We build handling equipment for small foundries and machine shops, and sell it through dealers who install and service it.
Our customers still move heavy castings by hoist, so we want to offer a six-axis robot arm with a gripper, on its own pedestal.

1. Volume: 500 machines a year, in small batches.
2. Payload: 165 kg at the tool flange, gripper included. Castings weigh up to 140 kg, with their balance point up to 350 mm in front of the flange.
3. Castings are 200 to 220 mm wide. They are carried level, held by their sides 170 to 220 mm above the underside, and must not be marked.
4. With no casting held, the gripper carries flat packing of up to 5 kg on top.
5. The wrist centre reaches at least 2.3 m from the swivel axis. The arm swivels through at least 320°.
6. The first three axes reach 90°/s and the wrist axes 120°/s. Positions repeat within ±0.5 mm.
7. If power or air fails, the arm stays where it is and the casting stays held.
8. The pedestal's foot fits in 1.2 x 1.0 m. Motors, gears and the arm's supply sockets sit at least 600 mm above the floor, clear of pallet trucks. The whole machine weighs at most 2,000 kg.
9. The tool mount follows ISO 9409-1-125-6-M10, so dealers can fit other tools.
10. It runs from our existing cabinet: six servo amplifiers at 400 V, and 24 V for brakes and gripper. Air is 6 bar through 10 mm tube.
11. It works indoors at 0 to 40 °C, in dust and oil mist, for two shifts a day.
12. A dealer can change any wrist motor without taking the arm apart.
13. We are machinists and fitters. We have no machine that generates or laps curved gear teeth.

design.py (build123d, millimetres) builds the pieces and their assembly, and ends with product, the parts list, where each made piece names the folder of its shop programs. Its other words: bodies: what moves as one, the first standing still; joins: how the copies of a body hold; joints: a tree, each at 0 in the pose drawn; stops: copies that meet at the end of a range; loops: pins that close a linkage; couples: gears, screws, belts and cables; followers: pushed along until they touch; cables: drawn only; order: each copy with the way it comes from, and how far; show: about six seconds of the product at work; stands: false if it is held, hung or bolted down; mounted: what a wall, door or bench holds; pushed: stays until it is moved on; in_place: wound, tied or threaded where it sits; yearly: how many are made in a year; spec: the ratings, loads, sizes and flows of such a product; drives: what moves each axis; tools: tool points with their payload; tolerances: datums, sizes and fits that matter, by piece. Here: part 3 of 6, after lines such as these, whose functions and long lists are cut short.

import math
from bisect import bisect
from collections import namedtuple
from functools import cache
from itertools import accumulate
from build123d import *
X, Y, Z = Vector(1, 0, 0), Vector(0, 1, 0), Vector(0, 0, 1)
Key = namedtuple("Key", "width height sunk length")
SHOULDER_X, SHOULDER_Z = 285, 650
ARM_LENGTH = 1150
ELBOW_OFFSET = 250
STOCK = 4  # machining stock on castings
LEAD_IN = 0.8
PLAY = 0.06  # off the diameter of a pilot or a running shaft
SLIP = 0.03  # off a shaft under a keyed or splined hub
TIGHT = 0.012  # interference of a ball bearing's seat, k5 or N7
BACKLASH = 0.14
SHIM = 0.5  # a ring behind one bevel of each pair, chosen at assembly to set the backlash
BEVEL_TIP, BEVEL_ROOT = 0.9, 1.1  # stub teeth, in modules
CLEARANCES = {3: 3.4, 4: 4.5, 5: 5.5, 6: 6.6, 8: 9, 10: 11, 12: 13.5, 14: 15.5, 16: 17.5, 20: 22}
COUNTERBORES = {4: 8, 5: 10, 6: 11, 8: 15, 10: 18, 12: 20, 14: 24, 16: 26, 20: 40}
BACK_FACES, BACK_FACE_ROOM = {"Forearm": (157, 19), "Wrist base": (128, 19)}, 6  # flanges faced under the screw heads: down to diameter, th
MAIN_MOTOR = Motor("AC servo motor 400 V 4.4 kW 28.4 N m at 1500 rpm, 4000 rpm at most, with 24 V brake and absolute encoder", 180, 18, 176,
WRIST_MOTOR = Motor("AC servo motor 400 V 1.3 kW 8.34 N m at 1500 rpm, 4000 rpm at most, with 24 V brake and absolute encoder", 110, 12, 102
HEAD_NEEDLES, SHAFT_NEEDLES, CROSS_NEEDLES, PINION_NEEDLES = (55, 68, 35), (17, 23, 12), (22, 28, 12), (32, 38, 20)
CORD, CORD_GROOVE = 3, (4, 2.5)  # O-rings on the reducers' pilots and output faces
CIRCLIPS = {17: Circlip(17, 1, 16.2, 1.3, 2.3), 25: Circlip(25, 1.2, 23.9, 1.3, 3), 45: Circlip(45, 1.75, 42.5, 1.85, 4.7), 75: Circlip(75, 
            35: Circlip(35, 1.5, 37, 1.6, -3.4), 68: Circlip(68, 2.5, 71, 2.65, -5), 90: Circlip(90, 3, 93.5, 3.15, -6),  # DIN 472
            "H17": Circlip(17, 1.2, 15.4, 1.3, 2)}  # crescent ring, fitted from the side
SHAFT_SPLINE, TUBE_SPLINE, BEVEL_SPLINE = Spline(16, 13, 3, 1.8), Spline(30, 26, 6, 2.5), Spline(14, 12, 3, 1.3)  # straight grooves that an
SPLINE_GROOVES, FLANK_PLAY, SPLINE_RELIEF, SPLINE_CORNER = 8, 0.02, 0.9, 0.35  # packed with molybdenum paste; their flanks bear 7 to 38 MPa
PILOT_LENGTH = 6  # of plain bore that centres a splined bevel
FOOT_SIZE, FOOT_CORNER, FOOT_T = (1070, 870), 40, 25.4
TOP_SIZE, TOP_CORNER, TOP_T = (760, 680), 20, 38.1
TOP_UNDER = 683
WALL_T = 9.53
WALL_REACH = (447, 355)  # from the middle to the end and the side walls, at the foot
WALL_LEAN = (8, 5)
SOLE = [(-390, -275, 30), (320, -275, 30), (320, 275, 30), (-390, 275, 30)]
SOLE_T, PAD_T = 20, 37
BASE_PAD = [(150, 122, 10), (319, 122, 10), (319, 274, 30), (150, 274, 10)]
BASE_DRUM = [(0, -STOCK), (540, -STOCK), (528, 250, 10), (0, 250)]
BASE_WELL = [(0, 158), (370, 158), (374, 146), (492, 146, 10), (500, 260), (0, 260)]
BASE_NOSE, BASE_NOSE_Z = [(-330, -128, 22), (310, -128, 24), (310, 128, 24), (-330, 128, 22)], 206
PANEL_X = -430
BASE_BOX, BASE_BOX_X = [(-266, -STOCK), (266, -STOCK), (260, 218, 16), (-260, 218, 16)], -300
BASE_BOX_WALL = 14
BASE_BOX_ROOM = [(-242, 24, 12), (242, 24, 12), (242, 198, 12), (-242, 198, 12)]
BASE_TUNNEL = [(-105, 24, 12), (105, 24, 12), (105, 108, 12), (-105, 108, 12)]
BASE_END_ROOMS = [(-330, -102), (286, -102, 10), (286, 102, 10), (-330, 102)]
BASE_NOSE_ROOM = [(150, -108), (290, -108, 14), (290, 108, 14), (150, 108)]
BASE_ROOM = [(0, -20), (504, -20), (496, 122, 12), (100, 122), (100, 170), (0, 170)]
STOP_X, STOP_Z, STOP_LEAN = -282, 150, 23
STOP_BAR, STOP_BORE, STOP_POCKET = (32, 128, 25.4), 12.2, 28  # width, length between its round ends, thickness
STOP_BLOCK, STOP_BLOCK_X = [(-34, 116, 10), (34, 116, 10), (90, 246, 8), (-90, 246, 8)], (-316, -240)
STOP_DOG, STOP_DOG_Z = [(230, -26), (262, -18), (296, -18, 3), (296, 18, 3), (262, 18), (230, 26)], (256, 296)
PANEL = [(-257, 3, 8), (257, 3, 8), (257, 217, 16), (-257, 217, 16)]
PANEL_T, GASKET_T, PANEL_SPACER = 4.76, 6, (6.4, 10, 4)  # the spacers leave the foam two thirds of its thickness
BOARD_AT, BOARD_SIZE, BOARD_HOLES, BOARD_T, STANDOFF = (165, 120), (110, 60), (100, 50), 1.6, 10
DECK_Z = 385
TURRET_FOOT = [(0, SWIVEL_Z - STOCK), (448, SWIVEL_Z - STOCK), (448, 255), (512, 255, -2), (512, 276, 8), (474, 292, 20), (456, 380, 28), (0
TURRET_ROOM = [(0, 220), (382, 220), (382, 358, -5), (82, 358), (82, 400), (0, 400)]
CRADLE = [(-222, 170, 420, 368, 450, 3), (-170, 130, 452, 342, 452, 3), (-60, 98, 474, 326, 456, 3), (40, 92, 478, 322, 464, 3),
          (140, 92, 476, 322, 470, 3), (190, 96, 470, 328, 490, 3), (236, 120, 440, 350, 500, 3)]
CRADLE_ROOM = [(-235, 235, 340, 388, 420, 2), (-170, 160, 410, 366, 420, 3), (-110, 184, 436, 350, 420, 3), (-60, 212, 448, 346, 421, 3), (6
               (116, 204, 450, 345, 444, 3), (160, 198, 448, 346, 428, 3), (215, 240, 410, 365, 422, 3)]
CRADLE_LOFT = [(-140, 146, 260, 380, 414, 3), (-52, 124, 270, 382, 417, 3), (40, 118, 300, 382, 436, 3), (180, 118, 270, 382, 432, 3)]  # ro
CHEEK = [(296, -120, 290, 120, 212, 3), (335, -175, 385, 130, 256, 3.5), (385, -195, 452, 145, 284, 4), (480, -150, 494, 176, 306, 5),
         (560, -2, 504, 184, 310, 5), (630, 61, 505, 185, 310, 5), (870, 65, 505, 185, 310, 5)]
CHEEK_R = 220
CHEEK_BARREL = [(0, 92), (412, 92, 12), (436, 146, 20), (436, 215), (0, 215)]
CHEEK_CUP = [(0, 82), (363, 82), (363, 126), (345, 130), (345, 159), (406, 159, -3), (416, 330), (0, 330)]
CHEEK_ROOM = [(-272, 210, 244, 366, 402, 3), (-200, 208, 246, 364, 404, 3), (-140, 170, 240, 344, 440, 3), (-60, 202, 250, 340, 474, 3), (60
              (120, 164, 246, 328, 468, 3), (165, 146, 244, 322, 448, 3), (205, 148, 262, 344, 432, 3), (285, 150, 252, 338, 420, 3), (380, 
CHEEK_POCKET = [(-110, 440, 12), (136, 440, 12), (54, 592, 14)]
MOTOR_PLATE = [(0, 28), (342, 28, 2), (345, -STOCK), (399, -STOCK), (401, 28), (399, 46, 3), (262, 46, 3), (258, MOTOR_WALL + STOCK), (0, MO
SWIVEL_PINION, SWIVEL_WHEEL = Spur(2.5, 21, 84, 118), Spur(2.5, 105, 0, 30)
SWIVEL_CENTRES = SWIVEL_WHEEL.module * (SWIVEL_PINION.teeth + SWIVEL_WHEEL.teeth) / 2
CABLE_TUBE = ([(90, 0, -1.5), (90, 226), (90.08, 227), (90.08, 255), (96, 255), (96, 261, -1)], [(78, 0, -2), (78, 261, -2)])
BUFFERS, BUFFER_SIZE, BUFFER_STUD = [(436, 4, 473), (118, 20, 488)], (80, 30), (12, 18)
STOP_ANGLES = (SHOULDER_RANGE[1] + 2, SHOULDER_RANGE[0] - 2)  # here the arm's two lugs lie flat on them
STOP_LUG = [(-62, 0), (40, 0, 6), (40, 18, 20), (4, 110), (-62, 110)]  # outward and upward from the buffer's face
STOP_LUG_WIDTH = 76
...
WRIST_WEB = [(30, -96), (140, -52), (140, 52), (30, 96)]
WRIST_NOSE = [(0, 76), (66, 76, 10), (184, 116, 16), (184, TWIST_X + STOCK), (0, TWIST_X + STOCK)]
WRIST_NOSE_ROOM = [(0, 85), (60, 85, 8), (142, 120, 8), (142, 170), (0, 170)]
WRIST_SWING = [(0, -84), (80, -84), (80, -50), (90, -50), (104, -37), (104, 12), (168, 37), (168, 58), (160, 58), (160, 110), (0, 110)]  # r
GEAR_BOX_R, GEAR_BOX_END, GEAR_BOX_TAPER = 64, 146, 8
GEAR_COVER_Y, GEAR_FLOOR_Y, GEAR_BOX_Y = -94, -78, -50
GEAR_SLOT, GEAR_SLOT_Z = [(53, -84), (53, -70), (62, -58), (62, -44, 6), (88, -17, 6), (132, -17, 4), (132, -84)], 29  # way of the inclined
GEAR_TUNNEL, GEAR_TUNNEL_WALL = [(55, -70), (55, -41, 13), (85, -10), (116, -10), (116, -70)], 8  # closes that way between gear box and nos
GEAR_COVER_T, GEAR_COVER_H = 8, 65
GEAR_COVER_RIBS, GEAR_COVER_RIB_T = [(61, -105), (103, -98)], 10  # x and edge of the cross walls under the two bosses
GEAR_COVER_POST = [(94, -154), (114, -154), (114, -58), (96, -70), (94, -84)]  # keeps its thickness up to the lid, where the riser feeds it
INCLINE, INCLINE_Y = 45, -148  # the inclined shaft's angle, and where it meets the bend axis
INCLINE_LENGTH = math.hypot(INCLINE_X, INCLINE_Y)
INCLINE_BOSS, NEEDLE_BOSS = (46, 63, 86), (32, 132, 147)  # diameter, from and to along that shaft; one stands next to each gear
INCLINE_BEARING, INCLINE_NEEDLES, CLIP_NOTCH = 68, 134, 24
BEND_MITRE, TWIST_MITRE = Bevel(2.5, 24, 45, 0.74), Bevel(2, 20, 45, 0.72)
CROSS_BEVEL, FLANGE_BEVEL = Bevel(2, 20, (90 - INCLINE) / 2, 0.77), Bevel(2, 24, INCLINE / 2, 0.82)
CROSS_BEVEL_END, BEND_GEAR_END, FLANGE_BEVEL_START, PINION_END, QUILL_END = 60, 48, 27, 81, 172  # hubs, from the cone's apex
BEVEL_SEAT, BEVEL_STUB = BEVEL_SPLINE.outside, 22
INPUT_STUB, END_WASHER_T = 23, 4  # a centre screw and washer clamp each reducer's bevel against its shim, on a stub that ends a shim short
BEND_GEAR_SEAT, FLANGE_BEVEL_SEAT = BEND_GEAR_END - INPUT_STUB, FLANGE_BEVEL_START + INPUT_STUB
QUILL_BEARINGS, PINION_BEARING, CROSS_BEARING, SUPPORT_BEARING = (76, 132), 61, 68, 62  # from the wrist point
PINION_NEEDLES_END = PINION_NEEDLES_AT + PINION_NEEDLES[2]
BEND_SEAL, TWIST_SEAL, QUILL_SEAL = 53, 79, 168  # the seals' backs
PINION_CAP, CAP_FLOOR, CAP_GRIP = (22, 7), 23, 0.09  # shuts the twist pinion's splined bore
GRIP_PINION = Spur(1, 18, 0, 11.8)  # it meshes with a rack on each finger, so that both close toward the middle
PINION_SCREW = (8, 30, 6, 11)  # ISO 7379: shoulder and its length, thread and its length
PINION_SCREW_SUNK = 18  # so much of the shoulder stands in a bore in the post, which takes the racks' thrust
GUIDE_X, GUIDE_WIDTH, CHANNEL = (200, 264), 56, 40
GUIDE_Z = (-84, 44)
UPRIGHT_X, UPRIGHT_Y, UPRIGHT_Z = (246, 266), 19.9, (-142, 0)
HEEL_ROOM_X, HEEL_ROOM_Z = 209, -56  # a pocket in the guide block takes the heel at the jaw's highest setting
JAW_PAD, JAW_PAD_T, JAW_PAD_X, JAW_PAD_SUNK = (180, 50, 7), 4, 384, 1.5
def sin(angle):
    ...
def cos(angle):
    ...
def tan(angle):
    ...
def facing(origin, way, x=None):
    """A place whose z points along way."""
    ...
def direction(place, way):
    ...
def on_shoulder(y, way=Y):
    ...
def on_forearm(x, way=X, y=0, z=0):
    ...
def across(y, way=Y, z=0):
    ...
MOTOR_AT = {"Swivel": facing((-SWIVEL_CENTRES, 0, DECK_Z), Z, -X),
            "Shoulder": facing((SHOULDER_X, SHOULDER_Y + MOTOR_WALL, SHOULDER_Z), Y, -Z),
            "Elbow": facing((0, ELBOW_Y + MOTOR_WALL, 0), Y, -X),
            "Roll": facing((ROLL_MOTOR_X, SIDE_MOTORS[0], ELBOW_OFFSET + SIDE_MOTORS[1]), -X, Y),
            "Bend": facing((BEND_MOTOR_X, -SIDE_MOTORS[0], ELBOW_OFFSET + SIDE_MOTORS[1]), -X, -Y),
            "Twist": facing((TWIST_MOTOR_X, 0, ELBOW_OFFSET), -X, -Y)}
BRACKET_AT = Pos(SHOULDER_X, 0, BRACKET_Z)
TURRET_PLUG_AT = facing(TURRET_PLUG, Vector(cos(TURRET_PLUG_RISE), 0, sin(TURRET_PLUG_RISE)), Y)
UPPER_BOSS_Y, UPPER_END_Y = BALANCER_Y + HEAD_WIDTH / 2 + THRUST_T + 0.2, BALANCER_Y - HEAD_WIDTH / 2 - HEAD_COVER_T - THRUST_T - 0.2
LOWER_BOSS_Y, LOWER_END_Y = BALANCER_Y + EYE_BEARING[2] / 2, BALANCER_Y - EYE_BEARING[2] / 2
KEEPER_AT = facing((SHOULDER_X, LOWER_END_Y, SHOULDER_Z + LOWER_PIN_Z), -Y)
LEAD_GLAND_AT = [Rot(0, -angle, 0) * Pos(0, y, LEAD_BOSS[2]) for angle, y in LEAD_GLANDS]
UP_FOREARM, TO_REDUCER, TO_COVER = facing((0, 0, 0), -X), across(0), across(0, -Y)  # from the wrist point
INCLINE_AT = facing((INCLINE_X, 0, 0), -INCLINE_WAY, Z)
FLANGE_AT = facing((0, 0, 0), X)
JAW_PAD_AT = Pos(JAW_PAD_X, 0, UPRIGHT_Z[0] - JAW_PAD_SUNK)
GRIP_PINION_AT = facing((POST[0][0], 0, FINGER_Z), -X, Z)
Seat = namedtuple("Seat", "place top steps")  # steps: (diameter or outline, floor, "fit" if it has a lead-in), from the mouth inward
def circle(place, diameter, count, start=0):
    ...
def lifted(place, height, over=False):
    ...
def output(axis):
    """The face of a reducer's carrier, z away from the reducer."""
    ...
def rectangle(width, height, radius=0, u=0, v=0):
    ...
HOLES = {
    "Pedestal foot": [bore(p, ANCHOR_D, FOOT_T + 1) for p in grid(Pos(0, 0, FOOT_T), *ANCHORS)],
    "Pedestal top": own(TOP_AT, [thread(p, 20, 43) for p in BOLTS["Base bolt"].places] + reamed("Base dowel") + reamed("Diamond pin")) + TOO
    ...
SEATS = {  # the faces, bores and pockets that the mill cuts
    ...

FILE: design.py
    "Guide block": {"channel": Seat(facing((UPRIGHT_X[0], 0, sum(GUIDE_Z) / 2), X), GUIDE_X[1] - UPRIGHT_X[0], [(rectangle(CHANNEL, 160, 10), 0)]),
                    "heel room": Seat(facing((UPRIGHT_X[0], 0, HEEL_ROOM_Z), -Z), HEEL_ROOM_Z - GUIDE_Z[0], [(rectangle(2 * (UPRIGHT_X[0] - HEEL_ROOM_X), CHANNEL, 10), 0)])},
    "Post": {"shoulder seat": Seat(GRIP_PINION_AT, 0, [(PINION_SCREW[0], -PINION_SCREW_SUNK, "fit")])},
    "Lower jaw": {"insert pocket": Seat(Pos(504, 0, UPRIGHT_Z[0] - 3), 3, [(rectangle(44.4, 42.4, 7), 0)]),
                  "pad pocket": Seat(JAW_PAD_AT, JAW_PAD_SUNK, [(rectangle(JAW_PAD[0] + 0.4, JAW_PAD[1] + 0.4, 7), 0)])},
}


# ---- Sculpted bodies

def section(x, y0, y1, z0, z1, n, slope):
    """The outline across X at x. n: 2 an ellipse, 3 full, 6 nearly square. Both halves lean in by slope, the draft."""
    y, half, mid, edges = (y0 + y1) / 2, (y1 - y0) / 2, (z0 + z1) / 2, []
    for high in (z1 - mid, z0 - mid):
        lean = min(slope * abs(high), 0.6 * half)
        turns = [k * math.pi / 400 for k in range(401)]
        rise = [abs(math.sin(t)) ** (2 / n) if 0 < k < 400 else 0 for k, t in enumerate(turns)]
        fine = [Vector(x, y + (half - lean * r) * math.copysign(abs(math.cos(t)) ** (2 / n), math.cos(t)), mid + high * r) for t, r in zip(turns, rise)]
        run = [0, *accumulate((b - a).length for a, b in zip(fine, fine[1:]))]
        marks = [(bisect(run, s := run[-1] * k / 12) - 1, s) for k in range(1, 12)]
        points = [fine[0], *(fine[i] + (fine[i + 1] - fine[i]) * ((s - run[i]) / (run[i + 1] - run[i])) for i, s in marks), fine[-1]]
        ways = [Vector(0, -lean, way * high).normalized() * (run[-1] / 12) for way in (1, -1)]
        edges.append(Edge.make_spline(points, ways, parameters=list(range(13)), scale=False))
    return Wire(edges)


def barrel(row, depth, about):
    """Rows that close an end over depth, as a barrel about "y" or "z"."""
    x, y0, y1, z0, z1, n = row
    y, z, rows = (y0 + y1) / 2, (z0 + z1) / 2, []
    for f in (0.12, 0.2, 0.3, 0.4, 0.5, 0.6, 0.7, 0.8, 0.87, 0.93, 0.97, 0.99, 1):
        fy, fz = (1, f) if about == "y" else (f, 1 - (1 - f) ** 4 * 0.5)
        rows.append((x + depth * (1 - math.sqrt(1 - f * f)), y + (y0 - y) * fy, y + (y1 - y) * fy, z + (z0 - z) * fz, z + (z1 - z) * fz, n))
    return rows


def even(rows):
    """Rows at even steps, on curves that pass through the given ones and never overshoot them."""
    steps = [math.hypot(b[0] - a[0], max(abs(v - u) for u, v in zip(a[1:5], b[1:5]))) for a, b in zip(rows, rows[1:])]
    rates = [[(v - u) / h for u, v in zip(a, b)] for a, b, h in zip(rows, rows[1:], steps)]
    slopes = [rates[0], *([2 * p * q / (p + q) if p * q > 0 else 0 for p, q in zip(a, b)] for a, b in zip(rates, rates[1:])), rates[-1]]
    out, count = [], min(max(round(sum(steps) / 35), 10), 44)
    for i in range(count):
        s, k = i * sum(steps) / (count - 1), 0
        while k < len(steps) - 1 and s > steps[k]:
            s, k = s - steps[k], k + 1
        t, h = s / steps[k], steps[k]
        out.append([(1 + 2 * t) * (1 - t) ** 2 * a + t * (1 - t) ** 2 * h * p + t * t * (3 - 2 * t) * b + t * t * (t - 1) * h * q
                    for a, b, p, q in zip(rows[k], rows[k + 1], slopes[k], slopes[k + 1])])
    return out


def sculpted(rows, plane, start=None, end=None):
    """A smooth solid along the plane's x; start and end are (radius, "y" or "z") for a barrel."""
    if start:
        rows = barrel(rows[0], *start) + rows[1:]
    if end:
        rows = rows[:-1] + barrel(rows[-1], -end[0], end[1])[::-1]
    return Solid.make_loft([plane * section(*row, tan(2)) for row in even(rows)])


UPWARD = Plane((0, 0, 0), x_dir=Z, z_dir=Y)  # rows of z, x, y
ALONG_ARM = Plane((0, 0, 0), x_dir=Z, z_dir=-X)  # rows of z, y, -x
SIDEWAYS = Plane((0, 0, 0), x_dir=-Y, z_dir=Z)  # rows of -y, x, z


def cored(rows, plane):
    """The room that a core leaves: the same sections, with sixteen flats."""
    outlines = [plane * section(*row, tan(2)) for row in even(rows)]
    return Solid.make_loft([Wire.make_polygon([outline @ (k / 16) for k in range(16)]) for outline in outlines])

def sideways(rows):
    return [(-y, *rest) for y, *rest in rows[::-1]], SIDEWAYS


# ---- Features

CUT = Mode.SUBTRACT


def sketch(outline, place=Pos()):
    """A circle of that diameter, or an outline with its radii and chamfers."""
    with BuildSketch(Plane(place)) as drawn:
        if not isinstance(outline, list):
            Circle(outline / 2)
        else:
            clockwise = sum(a[0] * b[1] - a[1] * b[0] for a, b in zip(outline, outline[1:] + outline[:1])) < 0
            Polygon(*[corner[:2] for corner in outline[::-1 if clockwise else 1]], align=None)
            for u, v, size in [corner for corner in outline if corner[2:] and corner[2]]:
                corner = drawn.vertices().sort_by_distance((u, v, 0))[0]
                fillet(corner, size) if size > 0 else chamfer(corner, -size)
    return drawn.sketch


def slab(outline, start, end, place=Pos(), mode=Mode.ADD, taper=0, edge=0):
    """Extrudes an outline along the place's z; edge rounds its far end."""
    way = direction(place, Z) * math.copysign(1, end - start)
    face = sketch(outline, lifted(place, start)).face()
    with BuildPart() as prism:
        extrude(face if face.normal_at().dot(way) > 0 else -face, abs(end - start), dir=way, taper=taper)
        if edge:
            fillet(prism.faces().sort_by(Axis((0, 0, 0), way))[-1].edges(), edge)
    add(prism.part, mode=mode)


def spun(profile, place=Pos(), mode=Mode.ADD):
    """Revolves a profile about the place's z."""
    half = sketch([(d / 2, *rest) for d, *rest in profile], place * Rot(90, 0, 0))
    revolve(half, Axis(place.position, direction(place, Z)), mode=mode)


def turned(outside, inside):
    spun(outside + (inside[::-1] or [(0, outside[-1][1]), (0, outside[0][1])]))


def ring(inner, outer, start, end, place=Pos(), mode=Mode.ADD, edge=0):
    spun([(inner, start, -edge * bool(inner)), (outer, start, -edge), (outer, end, -edge), (inner, end, -edge * bool(inner))], place, mode)


def groove(size, start, place=Pos()):
    clip = CIRCLIPS[size]
    ring(*sorted((clip.groove, clip.seat + math.copysign(0.5, clip.band))), start, start + clip.slot, place, CUT)


def back_face(inner, thickness, place=Pos()):
    ring(inner, inner + 60, thickness, thickness + BACK_FACE_ROOM, place, CUT)


def tap_drill(hole):
    return round(hole.d - hole.pitch + 0.01, 1)


@cache
def hole_shape(d, depth, kind, length, core):
    tip = 0 if kind == "flat" else core / 2 / tan(45 if kind == "sink" else 59)
    wall = [(d, 0), (d, -length), (core, -length)] if kind == "tap" else [(d, 0)]
    with BuildPart() as shape:
        spun([(0, 1), (d, 1), *wall[1:], (core, -depth), (0, -depth - tip)])
    return shape.part


def drill(name):
    shapes = [Location(Plane(h.at, z_dir=h.way)) * hole_shape(h.d, h.depth, h.kind, h.thread, tap_drill(h) if h.kind == "tap" else h.d) for h in HOLES[name]]
    for flat in (False, True):
        if batch := [shape for shape, h in zip(shapes, HOLES[name]) if (h.kind in ("flat", "sink")) == flat]:
            add(batch, mode=CUT)


def mill(name):
    for seat in SEATS.get(name, {}).values():
        mouth = seat.top
        for outline, floor, *fit in seat.steps:
            if fit:
                spun([(0, mouth + 0.2), (outline + 2 * LEAD_IN + 0.4, mouth + 0.2), (outline, mouth - LEAD_IN), (outline, floor), (0, floor)], seat.place, CUT)
            else:
                slab(outline, floor, mouth + 0.2, seat.place, CUT)
            mouth = floor


def machined(name, casting):
    with BuildPart() as piece:
        add(casting)
        mill(name)
        drill(name)
    return piece.part


def plate(name, outline, thickness, place=Pos()):
    with BuildPart() as piece:
        slab(outline, 0, thickness, place)
        mill(name)
        drill(name)
    return piece.part


def turned_piece(profile):
    with BuildPart() as piece:
        turned(*profile)
    return piece.part


def keyway_reach(shaft, key):
    return shaft / 2 - key.sunk + key.height + 0.3


def keyway(shaft, key, start, end):
    slab(rectangle(keyway_reach(shaft, key), key.width, 0, keyway_reach(shaft, key) / 2), start, end, mode=CUT)


def key_place(shaft, key, middle):
    """The floor of a key's pocket in a shaft along z."""
    return facing((shaft / 2 - key.sunk, 0, middle), X, Z)


def key_shape(key, place=Pos(), mode=Mode.ADD):
    with BuildSketch(Plane(place)) as slot:
        SlotOverall(key.length, key.width)
    extrude(slot.sketch, key.height, mode=mode)


def spline_groove(spline, end, length):
    """The first groove of a shaft along z, as a key's pocket and its place; it runs from an end by a length, up or down."""
    way = math.copysign(1, length)
    pocket = Key(spline.groove, spline.depth + 1, spline.depth, abs(length) + spline.groove)
    return pocket, key_place(spline.outside, pocket, end + (length - way * spline.groove) / 2)


def spline_shaft(spline, *runs):
    for run in runs:
        pocket, place = spline_groove(spline, *run)
        for turn in circle(Pos(), 0, SPLINE_GROOVES):
            key_shape(pocket, turn * place, CUT)


def spline_section(spline):
    """The room in a splined hub; a tooth stands on x."""
    with BuildSketch() as room:
        Circle((spline.outside + SPLINE_RELIEF) / 2)
        with PolarLocations(spline.outside / 2, SPLINE_GROOVES):
            Rectangle(2 * spline.depth, spline.groove - FLANK_PLAY, mode=CUT)
        fillet(room.vertices().filter_by(lambda corner: corner.center().length > spline.outside / 2), SPLINE_CORNER)
    return room.sketch


def spline_hub(spline, start, end):
    extrude(Pos(0, 0, start) * spline_section(spline), end - start, dir=Z, mode=CUT)


def half_gap(module, teeth, radius):
    """Half the angle between two involute teeth of 20 degrees, at a radius."""
    pitch = module * teeth / 2
    pressure = math.acos(min(pitch * cos(20) / radius, 1))
    return math.degrees((math.pi * module / 2 + BACKLASH) / (2 * pitch) - tan(20) + math.radians(20) + math.tan(pressure) - pressure)


def tip_diameter(gear):
    return gear.module * (gear.teeth + 2)


def spur_teeth(gear):
    """Cuts the gaps; a tooth stands on x."""
    pitch = gear.module * gear.teeth / 2
    root = pitch - 1.25 * gear.module
    radii = [root, max(pitch * cos(20), root + 0.3), pitch + 0.1 * gear.module, pitch + 1.05 * gear.module]
    left, right = [[(r * cos(half_gap(*gear[:2], r)), side * r * sin(half_gap(*gear[:2], r))) for r in radii] for side in (1, -1)]
    with BuildSketch() as gap:
        with BuildLine():
            Polyline(left[1], left[0], right[0], right[1])
            ThreePointArc(*right[1:])
            Polyline(right[3], (pitch + 2 * gear.module, 0), left[3])
            ThreePointArc(*left[1:])
        make_face()
    with BuildSketch(Plane.XY.offset(gear.start - 1)) as gaps:
        with PolarLocations(0, gear.teeth, 180 / gear.teeth):
            add(gap.sketch)
    extrude(gaps.sketch, gear.end - gear.start + 2, dir=Z, mode=CUT)


def cone_distance(gear):
    return gear.module * gear.teeth / 2 / sin(gear.cone)


def bevel_rim(gear):
    """The blank's profile from the toe over the tips to the heel's root; z runs from the cone's apex."""
    def heel(height):
        return gear.module * (gear.teeth + 2 * height * cos(gear.cone)), cone_distance(gear) * cos(gear.cone) - gear.module * height * sin(gear.cone)
    tip, root = heel(BEVEL_TIP), heel(-BEVEL_ROOT)
    toe = root[1] * gear.toe
    return [(tip[0] * toe / tip[1], toe), tip, heel(-BEVEL_ROOT - 0.8)]


def bevel_flank(gear):
    """(half width, height over the pitch cone) of a gap at the heel: root, pitch line and over the tip."""
    teeth = gear.teeth / cos(gear.cone)
    pitch = gear.module * teeth / 2
    flank = [(r * sin(half_gap(gear.module, teeth, r)), r * cos(half_gap(gear.module, teeth, r)) - pitch) for r in (pitch * cos(20), pitch, pitch + 1.15 * gear.module)]
    return [(flank[0][0], -BEVEL_ROOT * gear.module), *flank[1:]]


def bevel_teeth(gear):
    """Cuts straight gaps that run toward the apex; a gap lies on x."""
    along = Vector(sin(gear.cone), 0, cos(gear.cone))
    with BuildPart() as gap:
        for share in (gear.toe - 0.03, 1.06):
            left, right = [[(share * h, share * side * w) for w, h in bevel_flank(gear)] for side in (1, -1)]
            with BuildSketch(Plane(along * share * cone_distance(gear), x_dir=Y.cross(along), z_dir=along)):
                with BuildLine():
                    Line(left[0], right[0])
                    ThreePointArc(*right)
                    Line(right[2], left[2])
                    ThreePointArc(*left[::-1])
                make_face()
        loft(ruled=True)
    with PolarLocations(0, gear.teeth):
        add(gap.part, mode=CUT)


def behind(gear, diameter):
    """A bevel blank's rim, and its back face down to a diameter."""
    return bevel_rim(gear) + [(diameter, bevel_rim(gear)[-1][1])]


def toe(gear):
    return bevel_rim(gear)[0][1]


def piloted(spline, start, end):
    """A splined bore whose end is plain."""
    step = end - math.copysign(PILOT_LENGTH, end - start)
    return [(spline.bore, start), (spline.bore, step), (spline.outside, step), (spline.outside, end, -0.5)]


def crown(gear, inner_edge=-0.5):
    return [(tip_diameter(gear), gear.start, inner_edge), (tip_diameter(gear), gear.end, -0.5)]


CROSS_SHOULDER, INCLINE_SHOULDER = -INCLINE_Y - CROSS_BEVEL_END - SHIM, INCLINE_LENGTH - CROSS_BEVEL_END
BLANKS = {  # outside and inside of the gears
    "Swivel pinion": ([(60, 0, -1), (60, 64, -1), (45, 64), (45, SWIVEL_PINION.start), *crown(SWIVEL_PINION, 0)],
                      [(35, 0, -0.5), (35, 68), (16, 68), (16, 72), (9, 72), (9, 109), (16, 109), (16, 118)]),
    "Swivel wheel": (crown(SWIVEL_WHEEL), [(124, 0, -1), (124, 30, -1)]),
    "Roll pinion": ([(35, 0, -1.5), (35, 48), *crown(ROLL_PINION)], [(16, 0, -0.5), (16, 57), (25, 57), (25, 68)]),
    "Roll wheel": (crown(ROLL_WHEEL), [(62, 0, -1), (62, 16, -1)]),
    "Bend pinion": ([(35, 0, -1.5), (35, 38), *crown(BEND_PINION)], [(16, 0, -0.5), (16, 46), (25, 46), (25, 56)]),
    "Bend wheel": ([(45 + TIGHT, 0, -1), (45 + TIGHT, 23), (51, 23), (51, BEND_WHEEL.start), *crown(BEND_WHEEL), (45, BEND_WHEEL.end), (45, BEND_WHEEL_NOSE, -1.5),
                    (40 - PILOT_PLAY, BEND_WHEEL_NOSE), (40 - PILOT_PLAY, BEND_WHEEL_END, -1.5)],
                   [(31, 0, -0.5), (31, 76), (TUBE_SPLINE.bore, 76), (TUBE_SPLINE.bore, BEND_WHEEL_END, -1.5)]),
    "Bend quill": (behind(BEND_MITRE, 51) + [(51, QUILL_BEARINGS[0]), (45 + TIGHT, QUILL_BEARINGS[0]), (45 + TIGHT, QUILL_END, -1.5)],
                   [(PINION_NEEDLES[1] + SLIP, toe(BEND_MITRE), -0.3), (PINION_NEEDLES[1] + SLIP, PINION_NEEDLES_END + 3), (37 - TIGHT, PINION_NEEDLES_END + 3),
                    (37 - TIGHT, PINION_BEARING + 7), (35, PINION_BEARING + 7), (35, TWIST_SEAL), (31, TWIST_SEAL), (31, 96), (TUBE_SPLINE.bore, 99),
                    (TUBE_SPLINE.bore, 145), (TUBE_SPLINE.outside, 145), (TUBE_SPLINE.outside, QUILL_END, -1.5)]),
    "Bend gear": (behind(BEND_MITRE, 36) + [(36, BEND_GEAR_END, -0.5)], [(25, toe(BEND_MITRE)), (25, BEND_GEAR_SEAT), *piloted(SHAFT_SPLINE, BEND_GEAR_SEAT, BEND_GEAR_END)]),
    "Twist pinion": (behind(TWIST_MITRE, PINION_NEEDLES[0]) + [(PINION_NEEDLES[0], PINION_NEEDLES_END + 3, -1), (29, PINION_NEEDLES_END + 3), (29, PINION_BEARING, -0.5),
                                                               (25 + TIGHT, PINION_BEARING), (25 + TIGHT, PINION_END, -1)],
                     [(PINION_CAP[0], toe(TWIST_MITRE), -0.3), (PINION_CAP[0], CAP_FLOOR), *piloted(SHAFT_SPLINE, CAP_FLOOR, PINION_END)]),
    "Cross shaft": (behind(TWIST_MITRE, 22) + [(22, CROSS_BEARING - SHIM, -0.5), (17 + TIGHT, CROSS_BEARING - SHIM), (17 + TIGHT, CROSS_SHOULDER, -0.4),
                                               (BEVEL_SEAT - SLIP, CROSS_SHOULDER), (BEVEL_SEAT - SLIP, CROSS_SHOULDER + BEVEL_STUB, -0.8)], []),
    "Cross bevel": (behind(CROSS_BEVEL, 28) + [(28, CROSS_BEVEL_END, -0.5)], piloted(BEVEL_SPLINE, toe(CROSS_BEVEL), CROSS_BEVEL_END)),
    "Inclined shaft": (behind(FLANGE_BEVEL, 22) + [(22, INCLINE_BEARING), (17 + TIGHT, INCLINE_BEARING), (17 + TIGHT, INCLINE_SHOULDER, -0.4),
                                                   (BEVEL_SEAT - SLIP, INCLINE_SHOULDER), (BEVEL_SEAT - SLIP, INCLINE_SHOULDER + BEVEL_STUB, -0.8)], []),
    "Flange bevel": ([(32, FLANGE_BEVEL_START, -0.5), (32, toe(FLANGE_BEVEL)), *bevel_rim(FLANGE_BEVEL)],
                     [*piloted(SHAFT_SPLINE, FLANGE_BEVEL_SEAT, FLANGE_BEVEL_START)[::-1], (25, FLANGE_BEVEL_SEAT), (25, bevel_rim(FLANGE_BEVEL)[-1][1], -0.5)]),
    "Grip pinion": (crown(GRIP_PINION), [(PINION_SCREW[0], 0), (PINION_SCREW[0], GRIP_PINION.end)]),
}
GROOVES = {"Bend wheel": (45, WHEEL_BEARING_X - BEND_WHEEL_X - CIRCLIPS[45].slot), "Bend quill": (45, QUILL_BEARINGS[1] + 12),  # circlip, where its groove starts
           "Twist pinion": (25, PINION_BEARING + 7), "Cross shaft": (17, CROSS_BEARING + 14), "Inclined shaft": ("H17", INCLINE_BEARING + 14), "Wrist body": (90, SUPPORT_BEARING + 10),
           "Cross housing": (35, CROSS_BEARING + 14), "Wrist motor plate": (68, WHEEL_BEARING_X + 12), "Gear cover": (35, INCLINE_BEARING - CIRCLIPS[35].slot)}
KEYWAYS = {"Swivel pinion": (35, MAIN_MOTOR.key, 0, 50), "Roll pinion": (16, WRIST_MOTOR.key, 0, 57), "Bend pinion": (16, WRIST_MOTOR.key, 0, 46),  # bore, key, from, to
           "Twist sleeve": (16, WRIST_MOTOR.key, 0, SLEEVE_SEAT)}
TUBE_LENGTH, SHAFT_LENGTH = BEND_TUBE_SPAN[1] - BEND_TUBE_SPAN[0], TWIST_SHAFT_SPAN[1] - TWIST_SHAFT_SPAN[0]
SPLINED_HUBS = {"Bend wheel": (TUBE_SPLINE, 0, BEND_WHEEL_END), "Bend quill": (TUBE_SPLINE, TWIST_SEAL, QUILL_END), "Bend gear": (SHAFT_SPLINE, BEND_GEAR_SEAT, BEND_GEAR_END),  # from, to
                "Twist sleeve": (SHAFT_SPLINE, 0, SLEEVE_LENGTH), "Twist pinion": (SHAFT_SPLINE, CAP_FLOOR, PINION_END),
                "Cross bevel": (BEVEL_SPLINE, 37, CROSS_BEVEL_END), "Flange bevel": (SHAFT_SPLINE, FLANGE_BEVEL_START, FLANGE_BEVEL_SEAT)}
STUB_PLAIN = PILOT_LENGTH - 2  # next to a stub's shoulder
SPLINED_SHAFTS = {"Bend tube": (TUBE_SPLINE, (0, SPLINE_LENGTH), (TUBE_LENGTH, -SPLINE_LENGTH)),  # each run is an end and a length
                  "Twist shaft": (SHAFT_SPLINE, (0, SPLINE_LENGTH), (SHAFT_LENGTH, -SPLINE_LENGTH)),
                  "Cross shaft": (BEVEL_SPLINE, (CROSS_SHOULDER + BEVEL_STUB, STUB_PLAIN - BEVEL_STUB)),
                  "Inclined shaft": (BEVEL_SPLINE, (INCLINE_SHOULDER + BEVEL_STUB, STUB_PLAIN - BEVEL_STUB))}
END_WASHER = ([(24, 0, -0.5), (24, END_WASHER_T, -0.5)], [(5.5, 0), (5.5, END_WASHER_T)])
UPPER_PIN_END, LOWER_PIN_END = UPPER_END_Y - UPPER_BOSS_Y - UPPER_PIN_SIZE[1], LOWER_END_Y - LOWER_BOSS_Y - LOWER_PIN_SIZE[1]
PINS = {"Upper pin": ([(UPPER_PIN_SIZE[0], UPPER_PIN_END, -1.5), (UPPER_PIN_SIZE[0], 0, -1.5)],
                      [(CLEARANCES[12], UPPER_PIN_END), (CLEARANCES[12], UPPER_PIN_END + UPPER_PIN_GRIP), (COUNTERBORES[12], UPPER_PIN_END + UPPER_PIN_GRIP), (COUNTERBORES[12], 0)]),
        "Lower pin": ([(LOWER_PIN_HEAD[0], LOWER_PIN_END - LOWER_PIN_HEAD[1], -1), (LOWER_PIN_HEAD[0], LOWER_PIN_END), (LOWER_PIN_SIZE[0], LOWER_PIN_END), (LOWER_PIN_SIZE[0], 0, -1.5)], [])}


# ---- Pedestal and base

def wall_outline(end):
    """The end walls run over the edges of the side walls."""
    lean, other = WALL_LEAN if end else WALL_LEAN[::-1]
    slant = (TOP_UNDER - FOOT_T - WALL_T * sin(lean)) / cos(lean)
    foot = WALL_REACH[1] + WALL_T if end else WALL_REACH[0] - WALL_T * sin(lean) * tan(other)
    top = foot - slant * cos(lean) * tan(other)
    return [(-foot, 0), (foot, 0), (top, slant), (-top, slant)]


def make_pedestal_foot():
    return plate("Pedestal foot", rectangle(*FOOT_SIZE, FOOT_CORNER), FOOT_T)


def make_pedestal_top():
    return plate("Pedestal top", rectangle(*TOP_SIZE, TOP_CORNER), TOP_T)


def make_pedestal_end():
    with BuildPart() as wall:
        slab(wall_outline(True), 0, WALL_T)
    return wall.part


def make_pedestal_side():
    with BuildPart() as wall:
        slab(wall_outline(False), 0, WALL_T)
    return wall.part


@cache
def base_casting():
    with BuildPart() as ends:
        slab(BASE_END_ROOMS, 100, BASE_NOSE_Z - 20, edge=8)
        slab(BASE_DRUM[2][0], 100, BASE_NOSE_Z, mode=CUT)
        slab(BASE_BOX_ROOM, PANEL_X - 1, BASE_BOX_X - BASE_BOX_WALL, FLANGE_AT, edge=8)
        slab(STOP_BLOCK, *STOP_BLOCK_X, FLANGE_AT, CUT)
    half, room = STOP_BAR[0] / 2 / cos(STOP_LEAN), STOP_BAR[0] / 2 + 4
    wall = [(room, -room), (room, (room - half) / tan(STOP_LEAN)), (half + STOP_BAR[1] * tan(STOP_LEAN), STOP_BAR[1])]
    pocket = [(side * y, STOP_Z + z) for side in (1, -1) for y, z in wall[::side]]
    with BuildPart() as base:
        spun(BASE_DRUM)
        slab(BASE_NOSE, -STOCK, BASE_NOSE_Z, taper=1.5, edge=14)
        slab(SOLE, -STOCK, SOLE_T, taper=2, edge=4)
        for u, v in ((1, 1), (1, -1), (-1, 1), (-1, -1)):
            slab([(u * x, v * y, r) for x, y, r in BASE_PAD], 0, PAD_T, taper=2, edge=4)
        slab(BASE_BOX, PANEL_X, BASE_BOX_X, FLANGE_AT)
        slab(STOP_BLOCK, *STOP_BLOCK_X, FLANGE_AT)
        slab(pocket, STOP_X - STOP_POCKET / 2, STOP_X + STOP_POCKET / 2, FLANGE_AT, CUT)
        spun(BASE_WELL, mode=CUT)
        spun(BASE_ROOM, mode=CUT)
        slab(BASE_NOSE_ROOM, -20, 116, mode=CUT, taper=1.5, edge=8)
        add(ends.part, mode=CUT)
        slab(BASE_TUNNEL, BASE_BOX_X - 30, -200, FLANGE_AT, CUT)
    return base.part


def make_base():
    return machined("Base", base_casting())


def stop_outline():
    width, length, _ = STOP_BAR
    return rectangle(width, length + width, width / 2 - 1, 0, length / 2)


def make_swivel_stop():
    return plate("Swivel stop", stop_outline(), STOP_BAR[2])


def make_connector_panel():
    return plate("Connector panel", PANEL, PANEL_T)


def make_panel_gasket():
    with BuildPart() as gasket:
        slab(PANEL, 0, GASKET_T)
        slab(BASE_BOX_ROOM, 0, GASKET_T, mode=CUT)
        drill("Panel gasket")
    return gasket.part


def make_backup_board():
    with BuildPart() as board:
        slab(rectangle(*BOARD_SIZE), 0, BOARD_T)
        with GridLocations(*BOARD_HOLES, 2, 2):
            Hole(1.6)
    return board.part


# ---- Turret

@cache
def turret_casting():
    with BuildPart() as turret:
        spun(TURRET_FOOT)
        slab(STOP_DOG, *STOP_DOG_Z)
        add(sculpted(*sideways(CRADLE)))
        add(sculpted(CHEEK, UPWARD, end=(CHEEK_R, "z")))
        spun(CHEEK_BARREL, on_shoulder(0))
        slab(rectangle(184, 184, 16, -SWIVEL_CENTRES), DECK_Z + STOCK, 336, edge=10)  # motor pad
        slab(116, 370, DECK_Z + STOCK)
        slab(rectangle(140, 140, 12, *TURRET_BOX), 356, DECK_Z + STOCK)
        slab(rectangle(*VISE_POST, 4, 0, VISE_POST_Y), DECK_Z, BRACKET_Z + STOCK)
        slab(BRACKET_FOOT, STOCK, -50, BRACKET_AT, edge=12)
        for x, y, z in BUFFERS:
            spun([(0, 375), (46, 375), (BUFFER_SIZE[0], 462), (BUFFER_SIZE[0] - 2, z + STOCK), (0, z + STOCK)], Pos(x, y))
        spun([(0, -24), (44, -24), (34, 0, 2), (0, 0)], TURRET_PLUG_AT)
        for x in FORKS:
            slab(rectangle(108, 84, 14, x - 52, FORK_Z), -FORK_Y - STOCK, -190, TO_COVER, edge=12)
        spun(TURRET_ROOM, mode=CUT)
        add(cored(*sideways(CRADLE_ROOM)), mode=CUT)
        add(cored(*sideways(CRADLE_LOFT)), mode=CUT)
        add(cored(CHEEK_ROOM, Plane.XY), mode=CUT)
        spun(CHEEK_CUP, on_shoulder(0), CUT)
        slab(EYE_TROUGH, -EYE_BEARING[2] - 3, 70, KEEPER_AT, CUT)
        slab(CHEEK_POCKET, -320, -225, TO_COVER, CUT, edge=8)
    return turret.part


def make_turret():
    return machined("Turret", turret_casting())


def make_cable_tube():
    return turned_piece(CABLE_TUBE)


def make_swivel_pinion():
    with BuildPart() as pinion:
        turned(*BLANKS["Swivel pinion"])
        spur_teeth(SWIVEL_PINION)
        keyway(*KEYWAYS["Swivel pinion"])
    return pinion.part


def make_swivel_wheel():
    with BuildPart() as wheel:
        turned(*BLANKS["Swivel wheel"])
        spur_teeth(SWIVEL_WHEEL)
        drill("Swivel wheel")
    return wheel.part


def shoulder_motor_plate_casting():
    with BuildPart() as dish:
        spun(MOTOR_PLATE)
    return dish.part


def make_shoulder_motor_plate():
    return machined("Shoulder motor plate", shoulder_motor_plate_casting())


def make_fork_ear():
    out, along, wall, length = FORK_EAR
    return plate("Fork ear", [(0, 0), (0, out), (-wall, out), (-wall, wall), (-along, wall), (-along, 0)], length, Pos(0, 0, -length / 2))


def make_fork_web():
    return plate("Fork web", FORK_WEB, FORK_WEB_T)


def make_fork_pocket():
    width, height, wall, corner, length = FORK_POCKET
    with BuildPart() as pocket:
        slab(rectangle(width, height, corner), -length / 2, length / 2)
        slab(rectangle(width - 2 * wall, height - 2 * wall, corner - wall), -length / 2, length / 2, mode=CUT)
    return pocket.part


# ---- Lower arm and balancer

def lower_arm_outside():
    with BuildPart() as arm:
        add(sculpted(ARM, ALONG_ARM, start=(ARM_HUB_R, "y"), end=(ARM_HEAD_R, "y")))
        spun(HUB_BOSS, across(0))
        spun(HEAD_BOSS, across(0, z=ARM_LENGTH))
        spun([(0, UPPER_BOSS_Y - STOCK), (96, UPPER_BOSS_Y - STOCK), (130, -70), (0, -70)], across(0, z=UPPER_PIN_Z))
        spun([(0, -26), (52, -26), (42, 0, 3), (0, 0)], facing(ARM_EYE, X))
        for (x, y, z), angle in zip(BUFFERS, STOP_ANGLES):
            face = Rot(0, -angle, 0) * Pos(x - SHOULDER_X, y, z + BUFFER_SIZE[1] - SHOULDER_Z) * Rot(0, 0, 180 * (angle < 0))
            slab(STOP_LUG, -STOP_LUG_WIDTH / 2, STOP_LUG_WIDTH / 2, face * TO_COVER)
        for z, y in CORE_HOLES:
            spun([(0, y - 25), (110, y - 25), (76, y + STOCK), (0, y + STOCK)], across(0, z=z))
    return arm.part


@cache
def lower_arm_casting():
    with BuildPart() as arm:
        add(lower_arm_outside())
        add(cored(ARM_ROOM, ALONG_ARM), mode=CUT)
        spun(UPPER_PIN_BOSS, across(0, z=UPPER_PIN_Z))
        spun(HUB_POCKET, across(0), CUT)
        spun(HEAD_POCKET, across(0, z=ARM_LENGTH), CUT)
        for axis in ("Shoulder", "Elbow"):
            slab(120, -12, 2, output(axis), CUT)  # relief inside the bolt circle
        for z, y in CORE_HOLES:
            slab(CORE_PLUG[0] - 2 * STOCK, 0, y + 10, across(0, z=z), CUT)
        slab(UPPER_PIN_SIZE[0] - 2 * STOCK, -10, UPPER_PIN_SIZE[1] - STOCK, across(UPPER_BOSS_Y, z=UPPER_PIN_Z), CUT)
    return arm.part

def make_lower_arm():
    return machined("Lower arm", lower_arm_casting())


def make_hub_cover():
    return plate("Hub cover", HUB_COVER_D, HUB_COVER_T)


def balancer_bracket_casting():
    with BuildPart() as bracket:
        slab(BRACKET_FOOT, -STOCK, BRACKET_T, taper=2, edge=3)
        slab(EYE_TROUGH, -LOWER_BOSS_Y - 3, 220, across(0, -Y, SHOULDER_Z + LOWER_PIN_Z - BRACKET_Z), CUT)
        slab(rectangle(BRACKET_GAP, 2 * BRACKET_T), -LOWER_BOSS_Y - 3, 220, TO_COVER, CUT)
        slab(BRACKET_LUG, -LOWER_BOSS_Y - 3, 62, TO_COVER)
        slab(KEEPER_D, -LOWER_BOSS_Y - 4, -LOWER_BOSS_Y + STOCK, across(0, -Y, SHOULDER_Z + LOWER_PIN_Z - BRACKET_Z))
        slab(LOWER_PIN_SIZE[0] - 2 * STOCK, 0, 200, across(0, -Y, SHOULDER_Z + LOWER_PIN_Z - BRACKET_Z), CUT)
    return bracket.part


def make_balancer_bracket():
    return machined("Balancer bracket", balancer_bracket_casting())


def balancer_head_casting():
    with BuildPart() as head:
        spun(HEAD_FLANGE)
        slab(HEAD_NECK, -115, -10)
        ring(0, HEAD_D, -HEAD_WIDTH / 2 - STOCK, HEAD_WIDTH / 2 + STOCK, across(0), edge=5)
        slab(HEAD_NEEDLES[1] - 2 * STOCK, -HEAD_WIDTH, HEAD_WIDTH, across(0), CUT)
        slab(44, -HEAD_LENGTH - 10, -50, mode=CUT, edge=8)  # cored out
    return head.part


def make_balancer_head():
    return machined("Balancer head", balancer_head_casting())


def balancer_eye_casting():
    hole = EYE_BEARING[1] - 2 * STOCK
    with BuildPart() as eye:
        for outline in (EYE_D, [(-30, 0), (30, 0), (24, EYE_LENGTH + STOCK), (-24, EYE_LENGTH + STOCK)]):
            for side in (1, -1):
                slab(outline, 0, side * (EYE_WIDTH / 2 + STOCK), TO_COVER, taper=2)
        spun([(0, -EYE_WIDTH), (hole + 3, -EYE_WIDTH), (hole, 0), (hole + 3, EYE_WIDTH), (0, EYE_WIDTH)], TO_COVER, CUT)
    return eye.part


def make_balancer_eye():
    return machined("Balancer eye", balancer_eye_casting())


def balancer_pin(name):
    with BuildPart() as pin:
        turned(*PINS[name])
        drill(name)
    return pin.part


def make_upper_pin():
    return balancer_pin("Upper pin")


def make_lower_pin():
    return balancer_pin("Lower pin")


def make_head_cover():
    with BuildPart() as cover:
        ring(HEAD_COVER_BORE, HEAD_D, 0, HEAD_COVER_T)
        drill("Head cover")
    return cover.part


def make_thrust_ring():
    return turned_piece(THRUST_RING)


def make_keeper():
    return plate("Keeper", KEEPER_D, KEEPER_T)


def make_harness_strap():
    return plate("Harness strap", HARNESS_STRAP, KEEPER_T)


# ---- Elbow

@cache
def elbow_gussets():
    with BuildPart() as gussets:
        slab(GUSSETS, *GUSSETS_X, on_forearm(0))
        slab(GUSSET_SIDE, -ELBOW_COVER_Y, ELBOW_COVER_Y, across(0, -Y, ELBOW_OFFSET), Mode.INTERSECT)
        slab(GUSSET_GAP, 0, CASE_BARREL[0][1], on_forearm(0), CUT, edge=GUSSET_FILLET)
    return gussets.part


def elbow_housing_casting():
    with BuildPart() as housing:
        spun(ELBOW_BARREL, across(0))
        add(sculpted(ELBOW_NECK, UPWARD))
        spun(CASE_BARREL, on_forearm(0))
        add(elbow_gussets())
        slab(CASE, CASE_X - STOCK, CASE_FRONT, on_forearm(0), edge=6)
        slab(CASE_HUMP, CASE_X + 10, ROLL_X, on_forearm(0), edge=8)
        for y, z, diameter, face in CASE_BOSSES:
            slab(diameter, CASE_FRONT - 6, face, on_forearm(0, X, y, z), edge=10)
        slab(CASE_PAD, -CASE_PAD_Y[1], -CASE_PAD_Y[0], across(0, -Y, ELBOW_OFFSET))
        slab(rectangle(28, 76, 8, 280, 352), 125, STOCK - STRAP_Y, TO_COVER)
        for at in CASE_FEET:
            slab(22, 288, CASE_PAD[3][0], on_forearm(0, X, *at))
        slab(CASE_LUG, *CASE_LUG_X, on_forearm(0), edge=3)
        for z in LUG_RIBS:
            slab(LUG_RIB, z - LUG_RIB_T / 2, z + LUG_RIB_T / 2, Pos(0, 0, ELBOW_OFFSET))
        for place in LEAD_GLAND_AT:
            slab(LEAD_BOSS[0], LEAD_BOSS[1] - LEAD_BOSS[2], 0, place, edge=2)
        spun(ELBOW_REDUCER_ROOM, across(0), CUT)
        spun(ELBOW_MOTOR_ROOM, across(0), CUT)
        add(sculpted(ELBOW_NECK_ROOM, UPWARD), mode=CUT)
        spun(CASE_FRONT_ROOM, on_forearm(0), CUT)
        for y, z, diameter, floor in CASE_ROOMS:
            slab(diameter, CASE_X - 10, floor, on_forearm(0, X, y, z), CUT)
    return housing.part


def make_elbow_housing():
    return machined("Elbow housing", elbow_housing_casting())


def elbow_cover_line():
    """The inside of the spun cover, from the middle to the rim."""
    face = sketch(ELBOW_COVER + [(ELBOW_COVER[-1][0], -10), (0, -10)])
    return Wire([edge for edge in face.edges() if edge.center().Y > -1 and edge.center().X > 1])


def make_elbow_cover():
    with BuildPart() as cover:
        with BuildSketch(Plane.XZ):
            mandrel = sketch(ELBOW_COVER + [(ELBOW_COVER[-1][0], -10), (0, -10)])
            add(mandrel)
            offset(amount=ELBOW_COVER_T)
            add(mandrel, mode=CUT)
            Rectangle(ELBOW_COVER[-1][0], 100, align=Align.MIN, mode=Mode.INTERSECT)
        revolve(axis=Axis.Z)
        drill("Elbow cover")
    return cover.part


def wrist_motor_plate_casting():
    with BuildPart() as cover:
        slab(CASE, CASE_X + STOCK, CASE_X - 23, on_forearm(0), taper=1.5)
        for axis in ("Roll", "Twist", "Bend"):
            slab(rectangle(108, 108, 8), MOTOR_AT[axis].position.X - CASE_X + 22, STOCK, MOTOR_AT[axis], taper=1.5)
        for axis in ("Roll", "Bend"):
            slab(CARRIER_BOSS, MOTOR_AT[axis].position.X - CASE_X - STOCK, STOCK, MOTOR_AT[axis], taper=1)
        slab(rectangle(100, 14, 2, 0, SIDE_MOTORS[1] / 2), CASE_X - 22, TWIST_MOTOR_X - STOCK, on_forearm(0), taper=1.5)  # joins the pads
    return cover.part


def make_wrist_motor_plate():
    with BuildPart() as cover:
        add(machined("Wrist motor plate", wrist_motor_plate_casting()))
        groove(*GROOVES["Wrist motor plate"], on_forearm(0))
    return cover.part


def make_seal_carrier():
    with BuildPart() as carrier:
        turned(*SEAL_CARRIER)
        ring(CARRIER_D - 2 * CORD_GROOVE[1], CARRIER_D, -CORD_GROOVE[0] / 2, CORD_GROOVE[0] / 2, Pos(0, 0, CARRIER_CORD), CUT)
    return carrier.part


def make_roll_ring():
    with BuildPart() as clamp:
        ring(ROLL_RING[1], ROLL_RING[0], 0, ROLL_RING[2])
        drill("Roll ring")
    return clamp.part


def make_roll_pinion():
    with BuildPart() as pinion:
        turned(*BLANKS["Roll pinion"])
        spur_teeth(ROLL_PINION)
        keyway(*KEYWAYS["Roll pinion"])
    return pinion.part


def make_roll_wheel():
    with BuildPart() as wheel:
        turned(*BLANKS["Roll wheel"])
        spur_teeth(ROLL_WHEEL)
        drill("Roll wheel")
    return wheel.part


def make_bend_pinion():
    with BuildPart() as pinion:
        turned(*BLANKS["Bend pinion"])
        spur_teeth(BEND_PINION)
        keyway(*KEYWAYS["Bend pinion"])
    return pinion.part


def make_bend_wheel():
    with BuildPart() as wheel:
        turned(*BLANKS["Bend wheel"])
        groove(*GROOVES["Bend wheel"])
        spur_teeth(BEND_WHEEL)
        spline_hub(*SPLINED_HUBS["Bend wheel"])
    return wheel.part


def make_end_washer():
    return turned_piece(END_WASHER)


def make_box_strap():
    return plate("Box strap", BOX_STRAP, STRAP_T)


# ---- Forearm

def forearm_casting():
    with BuildPart() as forearm:
        spun(FOREARM)
        for z in (*COVER_BOSSES, GUIDE_LOOP_Z):
            spun([(0, 65), (30, 65), (20, COVER_R), (0, COVER_R)], facing((0, 0, z), X))
        for d, z in FOREARM_SEAMS:
            spun([(0, z - SEAM_BEAD[0]), (d - 2 * SEAM_BEAD[1], z - SEAM_BEAD[0]), (d + 2 * SEAM_BEAD[1], z), (d - 2 * SEAM_BEAD[1], z + SEAM_BEAD[0]), (0, z + SEAM_BEAD[0])])
        slab(FOREARM_PAD, *FOREARM_PAD_SPAN)
        spun(FOREARM_ROOM, mode=CUT)
    return forearm.part


def make_forearm():
    with BuildPart() as forearm:
        add(machined("Forearm", forearm_casting()))
        back_face(*BACK_FACES["Forearm"])
    return forearm.part


def make_forearm_cover():
    middle, radius = COVER_R + COVER_T / 2, COVER_BEND + COVER_T / 2
    corner = COVER_TOP / 2 + radius * tan(COVER_FOLD / 2)
    leg = COVER_FLANGE + radius * tan(COVER_FOLD / 2)
    lip = (middle - leg * sin(COVER_FOLD), corner + leg * cos(COVER_FOLD))
    with BuildPart() as cover:
        with BuildSketch(Plane.XY.offset(COVER_SPAN[0])):
            with BuildLine():
                FilletPolyline((lip[0], -lip[1]), (middle, -corner), (middle, corner), lip, radius=radius)
            trace(line_width=COVER_T)
        extrude(amount=COVER_SPAN[1] - COVER_SPAN[0], dir=Z)
        drill("Forearm cover")
    return cover.part


def half_ring_outline():
    inner, outer, gap = HALF_RING
    half = [(inner, inner, inner - 1.5 * gap), (inner, gap), (outer, gap), (outer, outer, outer - 1.5 * gap)]
    return half + [(-u, *rest) for u, *rest in half[::-1]]


def make_half_ring():
    return plate("Half ring", half_ring_outline(), HALF_RING_T)


def make_centre_tube():
    return turned_piece(CENTRE_TUBE)


def make_guide_loop():
    eye = Vector(0, 0, GUIDE_WIRE / 2)
    root = eye + Y * GUIDE_EYE[0]
    rising = Vector(0, cos(GUIDE_LEAN), sin(GUIDE_LEAN))
    middle = root - X * GUIDE_LEG + rising * GUIDE_LOOP[0]
    with BuildPart() as guide:
        with BuildLine() as wire:
            hook = ThreePointArc(*[eye + (Y * cos(t) + X * sin(t)) * GUIDE_EYE[0] for t in (GUIDE_EYE[1], GUIDE_EYE[1] / 2, 0)])
            tail = Line(hook @ 0 - (hook % 0) * GUIDE_TAIL, hook @ 0)
            Line(root, root - X * GUIDE_LEG)
            ThreePointArc(*[middle - (rising * cos(t) + X * sin(t)) * GUIDE_LOOP[0] for t in (0, GUIDE_LOOP[1] / 2, GUIDE_LOOP[1])])
        with BuildSketch(Plane(tail @ 0, z_dir=tail % 0)):
            Circle(GUIDE_WIRE / 2)
        sweep(path=wire.wire())
    return guide.part


def make_bend_tube():
    with BuildPart() as tube:
        ring(BEND_TUBE[1], BEND_TUBE[0] - PLAY, 0, TUBE_LENGTH)
        chamfer(tube.edges().filter_by(GeomType.CIRCLE).group_by(SortBy.RADIUS)[-1], SHAFT_CHAMFER)
        spline_shaft(*SPLINED_SHAFTS["Bend tube"])
    return tube.part


def make_twist_shaft():
    with BuildPart() as shaft:
        ring(0, TWIST_SHAFT - PLAY, 0, SHAFT_LENGTH, edge=SHAFT_CHAMFER)
        spline_shaft(*SPLINED_SHAFTS["Twist shaft"])
        drill("Twist shaft")
    return shaft.part


def make_twist_sleeve():
    with BuildPart() as sleeve:
        turned(*SLEEVE)
        spline_hub(*SPLINED_HUBS["Twist sleeve"])
        keyway(*KEYWAYS["Twist sleeve"])
        drill("Twist sleeve")
    return sleeve.part


def make_steady_bush():
    with BuildPart() as bush:
        turned(*STEADY_BUSH)
        drill("Steady bush")
    return bush.part


# ---- Wrist

def wrist_base_casting():
    with BuildPart() as base:
        spun(WRIST_NECK, FLANGE_AT)
        spun(WRIST_HEAD, TO_REDUCER)
        spun(WRIST_NECK_ROOM, FLANGE_AT, CUT)
        spun(WRIST_HEAD_ROOM, TO_REDUCER, CUT)
    return base.part


def make_wrist_base():
    with BuildPart() as base:
        add(machined("Wrist base", wrist_base_casting()))
        back_face(*BACK_FACES["Wrist base"], lifted(FLANGE_AT, WRIST_X))
    return base.part


def gear_box(inset):
    """The outline of the wrist's gear box: round about the bend axis, narrowing toward the flange."""
    radius, end = GEAR_BOX_R - inset, GEAR_BOX_END - 0.8 * inset
    wide, narrow = [radius / cos(GEAR_BOX_TAPER) - x * tan(GEAR_BOX_TAPER) for x in (-radius, end)]
    return [(-radius, -wide, radius - 2), (end, -narrow, 14), (end, narrow, 14), (-radius, wide, radius - 2)]


def wrist_body_casting():
    with BuildPart() as body:
        spun(WRIST_NOSE, FLANGE_AT)
        slab(WRIST_WEB, -84, -60, TO_COVER)
        spun(WRIST_RING, TO_REDUCER)
        slab(gear_box(0), STOCK - GEAR_COVER_Y, -GEAR_BOX_Y, TO_COVER, edge=6)
        for side in (1, -1):
            slab(GEAR_TUNNEL, 0, side * (GEAR_SLOT_Z + GEAR_TUNNEL_WALL), edge=7)
        spun(WRIST_SWING, TO_REDUCER, CUT)
        spun(WRIST_NOSE_ROOM, FLANGE_AT, CUT)
        slab(gear_box(16), 110, -GEAR_FLOOR_Y, TO_COVER, CUT)
        slab(GEAR_SLOT, -GEAR_SLOT_Z, GEAR_SLOT_Z, mode=CUT)
    return body.part


def make_wrist_body():
    with BuildPart() as body:
        add(machined("Wrist body", wrist_body_casting()))
        groove(*GROOVES["Wrist body"], TO_COVER)
    return body.part


def gear_cover_casting():
    face = across(GEAR_COVER_Y, -Y)
    with BuildPart() as room:
        slab(gear_box(18), -4, GEAR_COVER_H - 7, face, taper=2, edge=6)
        for x, y in GEAR_COVER_RIBS:
            slab(rectangle(GEAR_COVER_RIB_T, 2 * GEAR_BOX_R, 0, x), -y, GEAR_COVER_H - GEAR_COVER_Y, TO_COVER, CUT)
    with BuildPart() as cover:
        slab(gear_box(0), -3, GEAR_COVER_T, face, edge=2)
        slab(gear_box(13), 0, GEAR_COVER_H, face, taper=2, edge=10)
        add(room.part, mode=CUT)
        slab(GEAR_COVER_POST, -14, 14)
        for diameter, start, end in (INCLINE_BOSS, NEEDLE_BOSS):
            slab(diameter, start - 2, end, INCLINE_AT)
        slab(22, INCLINE_BOSS[1] - 3, INCLINE_BOSS[2], INCLINE_AT, CUT)
        slab(rectangle(CLIP_NOTCH, 30, 0, 0, 15), INCLINE_BEARING + 13, INCLINE_BOSS[2], INCLINE_AT, CUT)  # the crescent ring goes in here
    return cover.part


def make_gear_cover():
    with BuildPart() as stock:
        slab(gear_box(-5), -4, 0, across(GEAR_COVER_Y, -Y))
        slab(gear_box(20), -4, 0, across(GEAR_COVER_Y, -Y), CUT)
    with BuildPart() as cover:
        add(machined("Gear cover", gear_cover_casting()))
        add(stock.part, mode=CUT)
        groove(*GROOVES["Gear cover"], INCLINE_AT)
    return cover.part
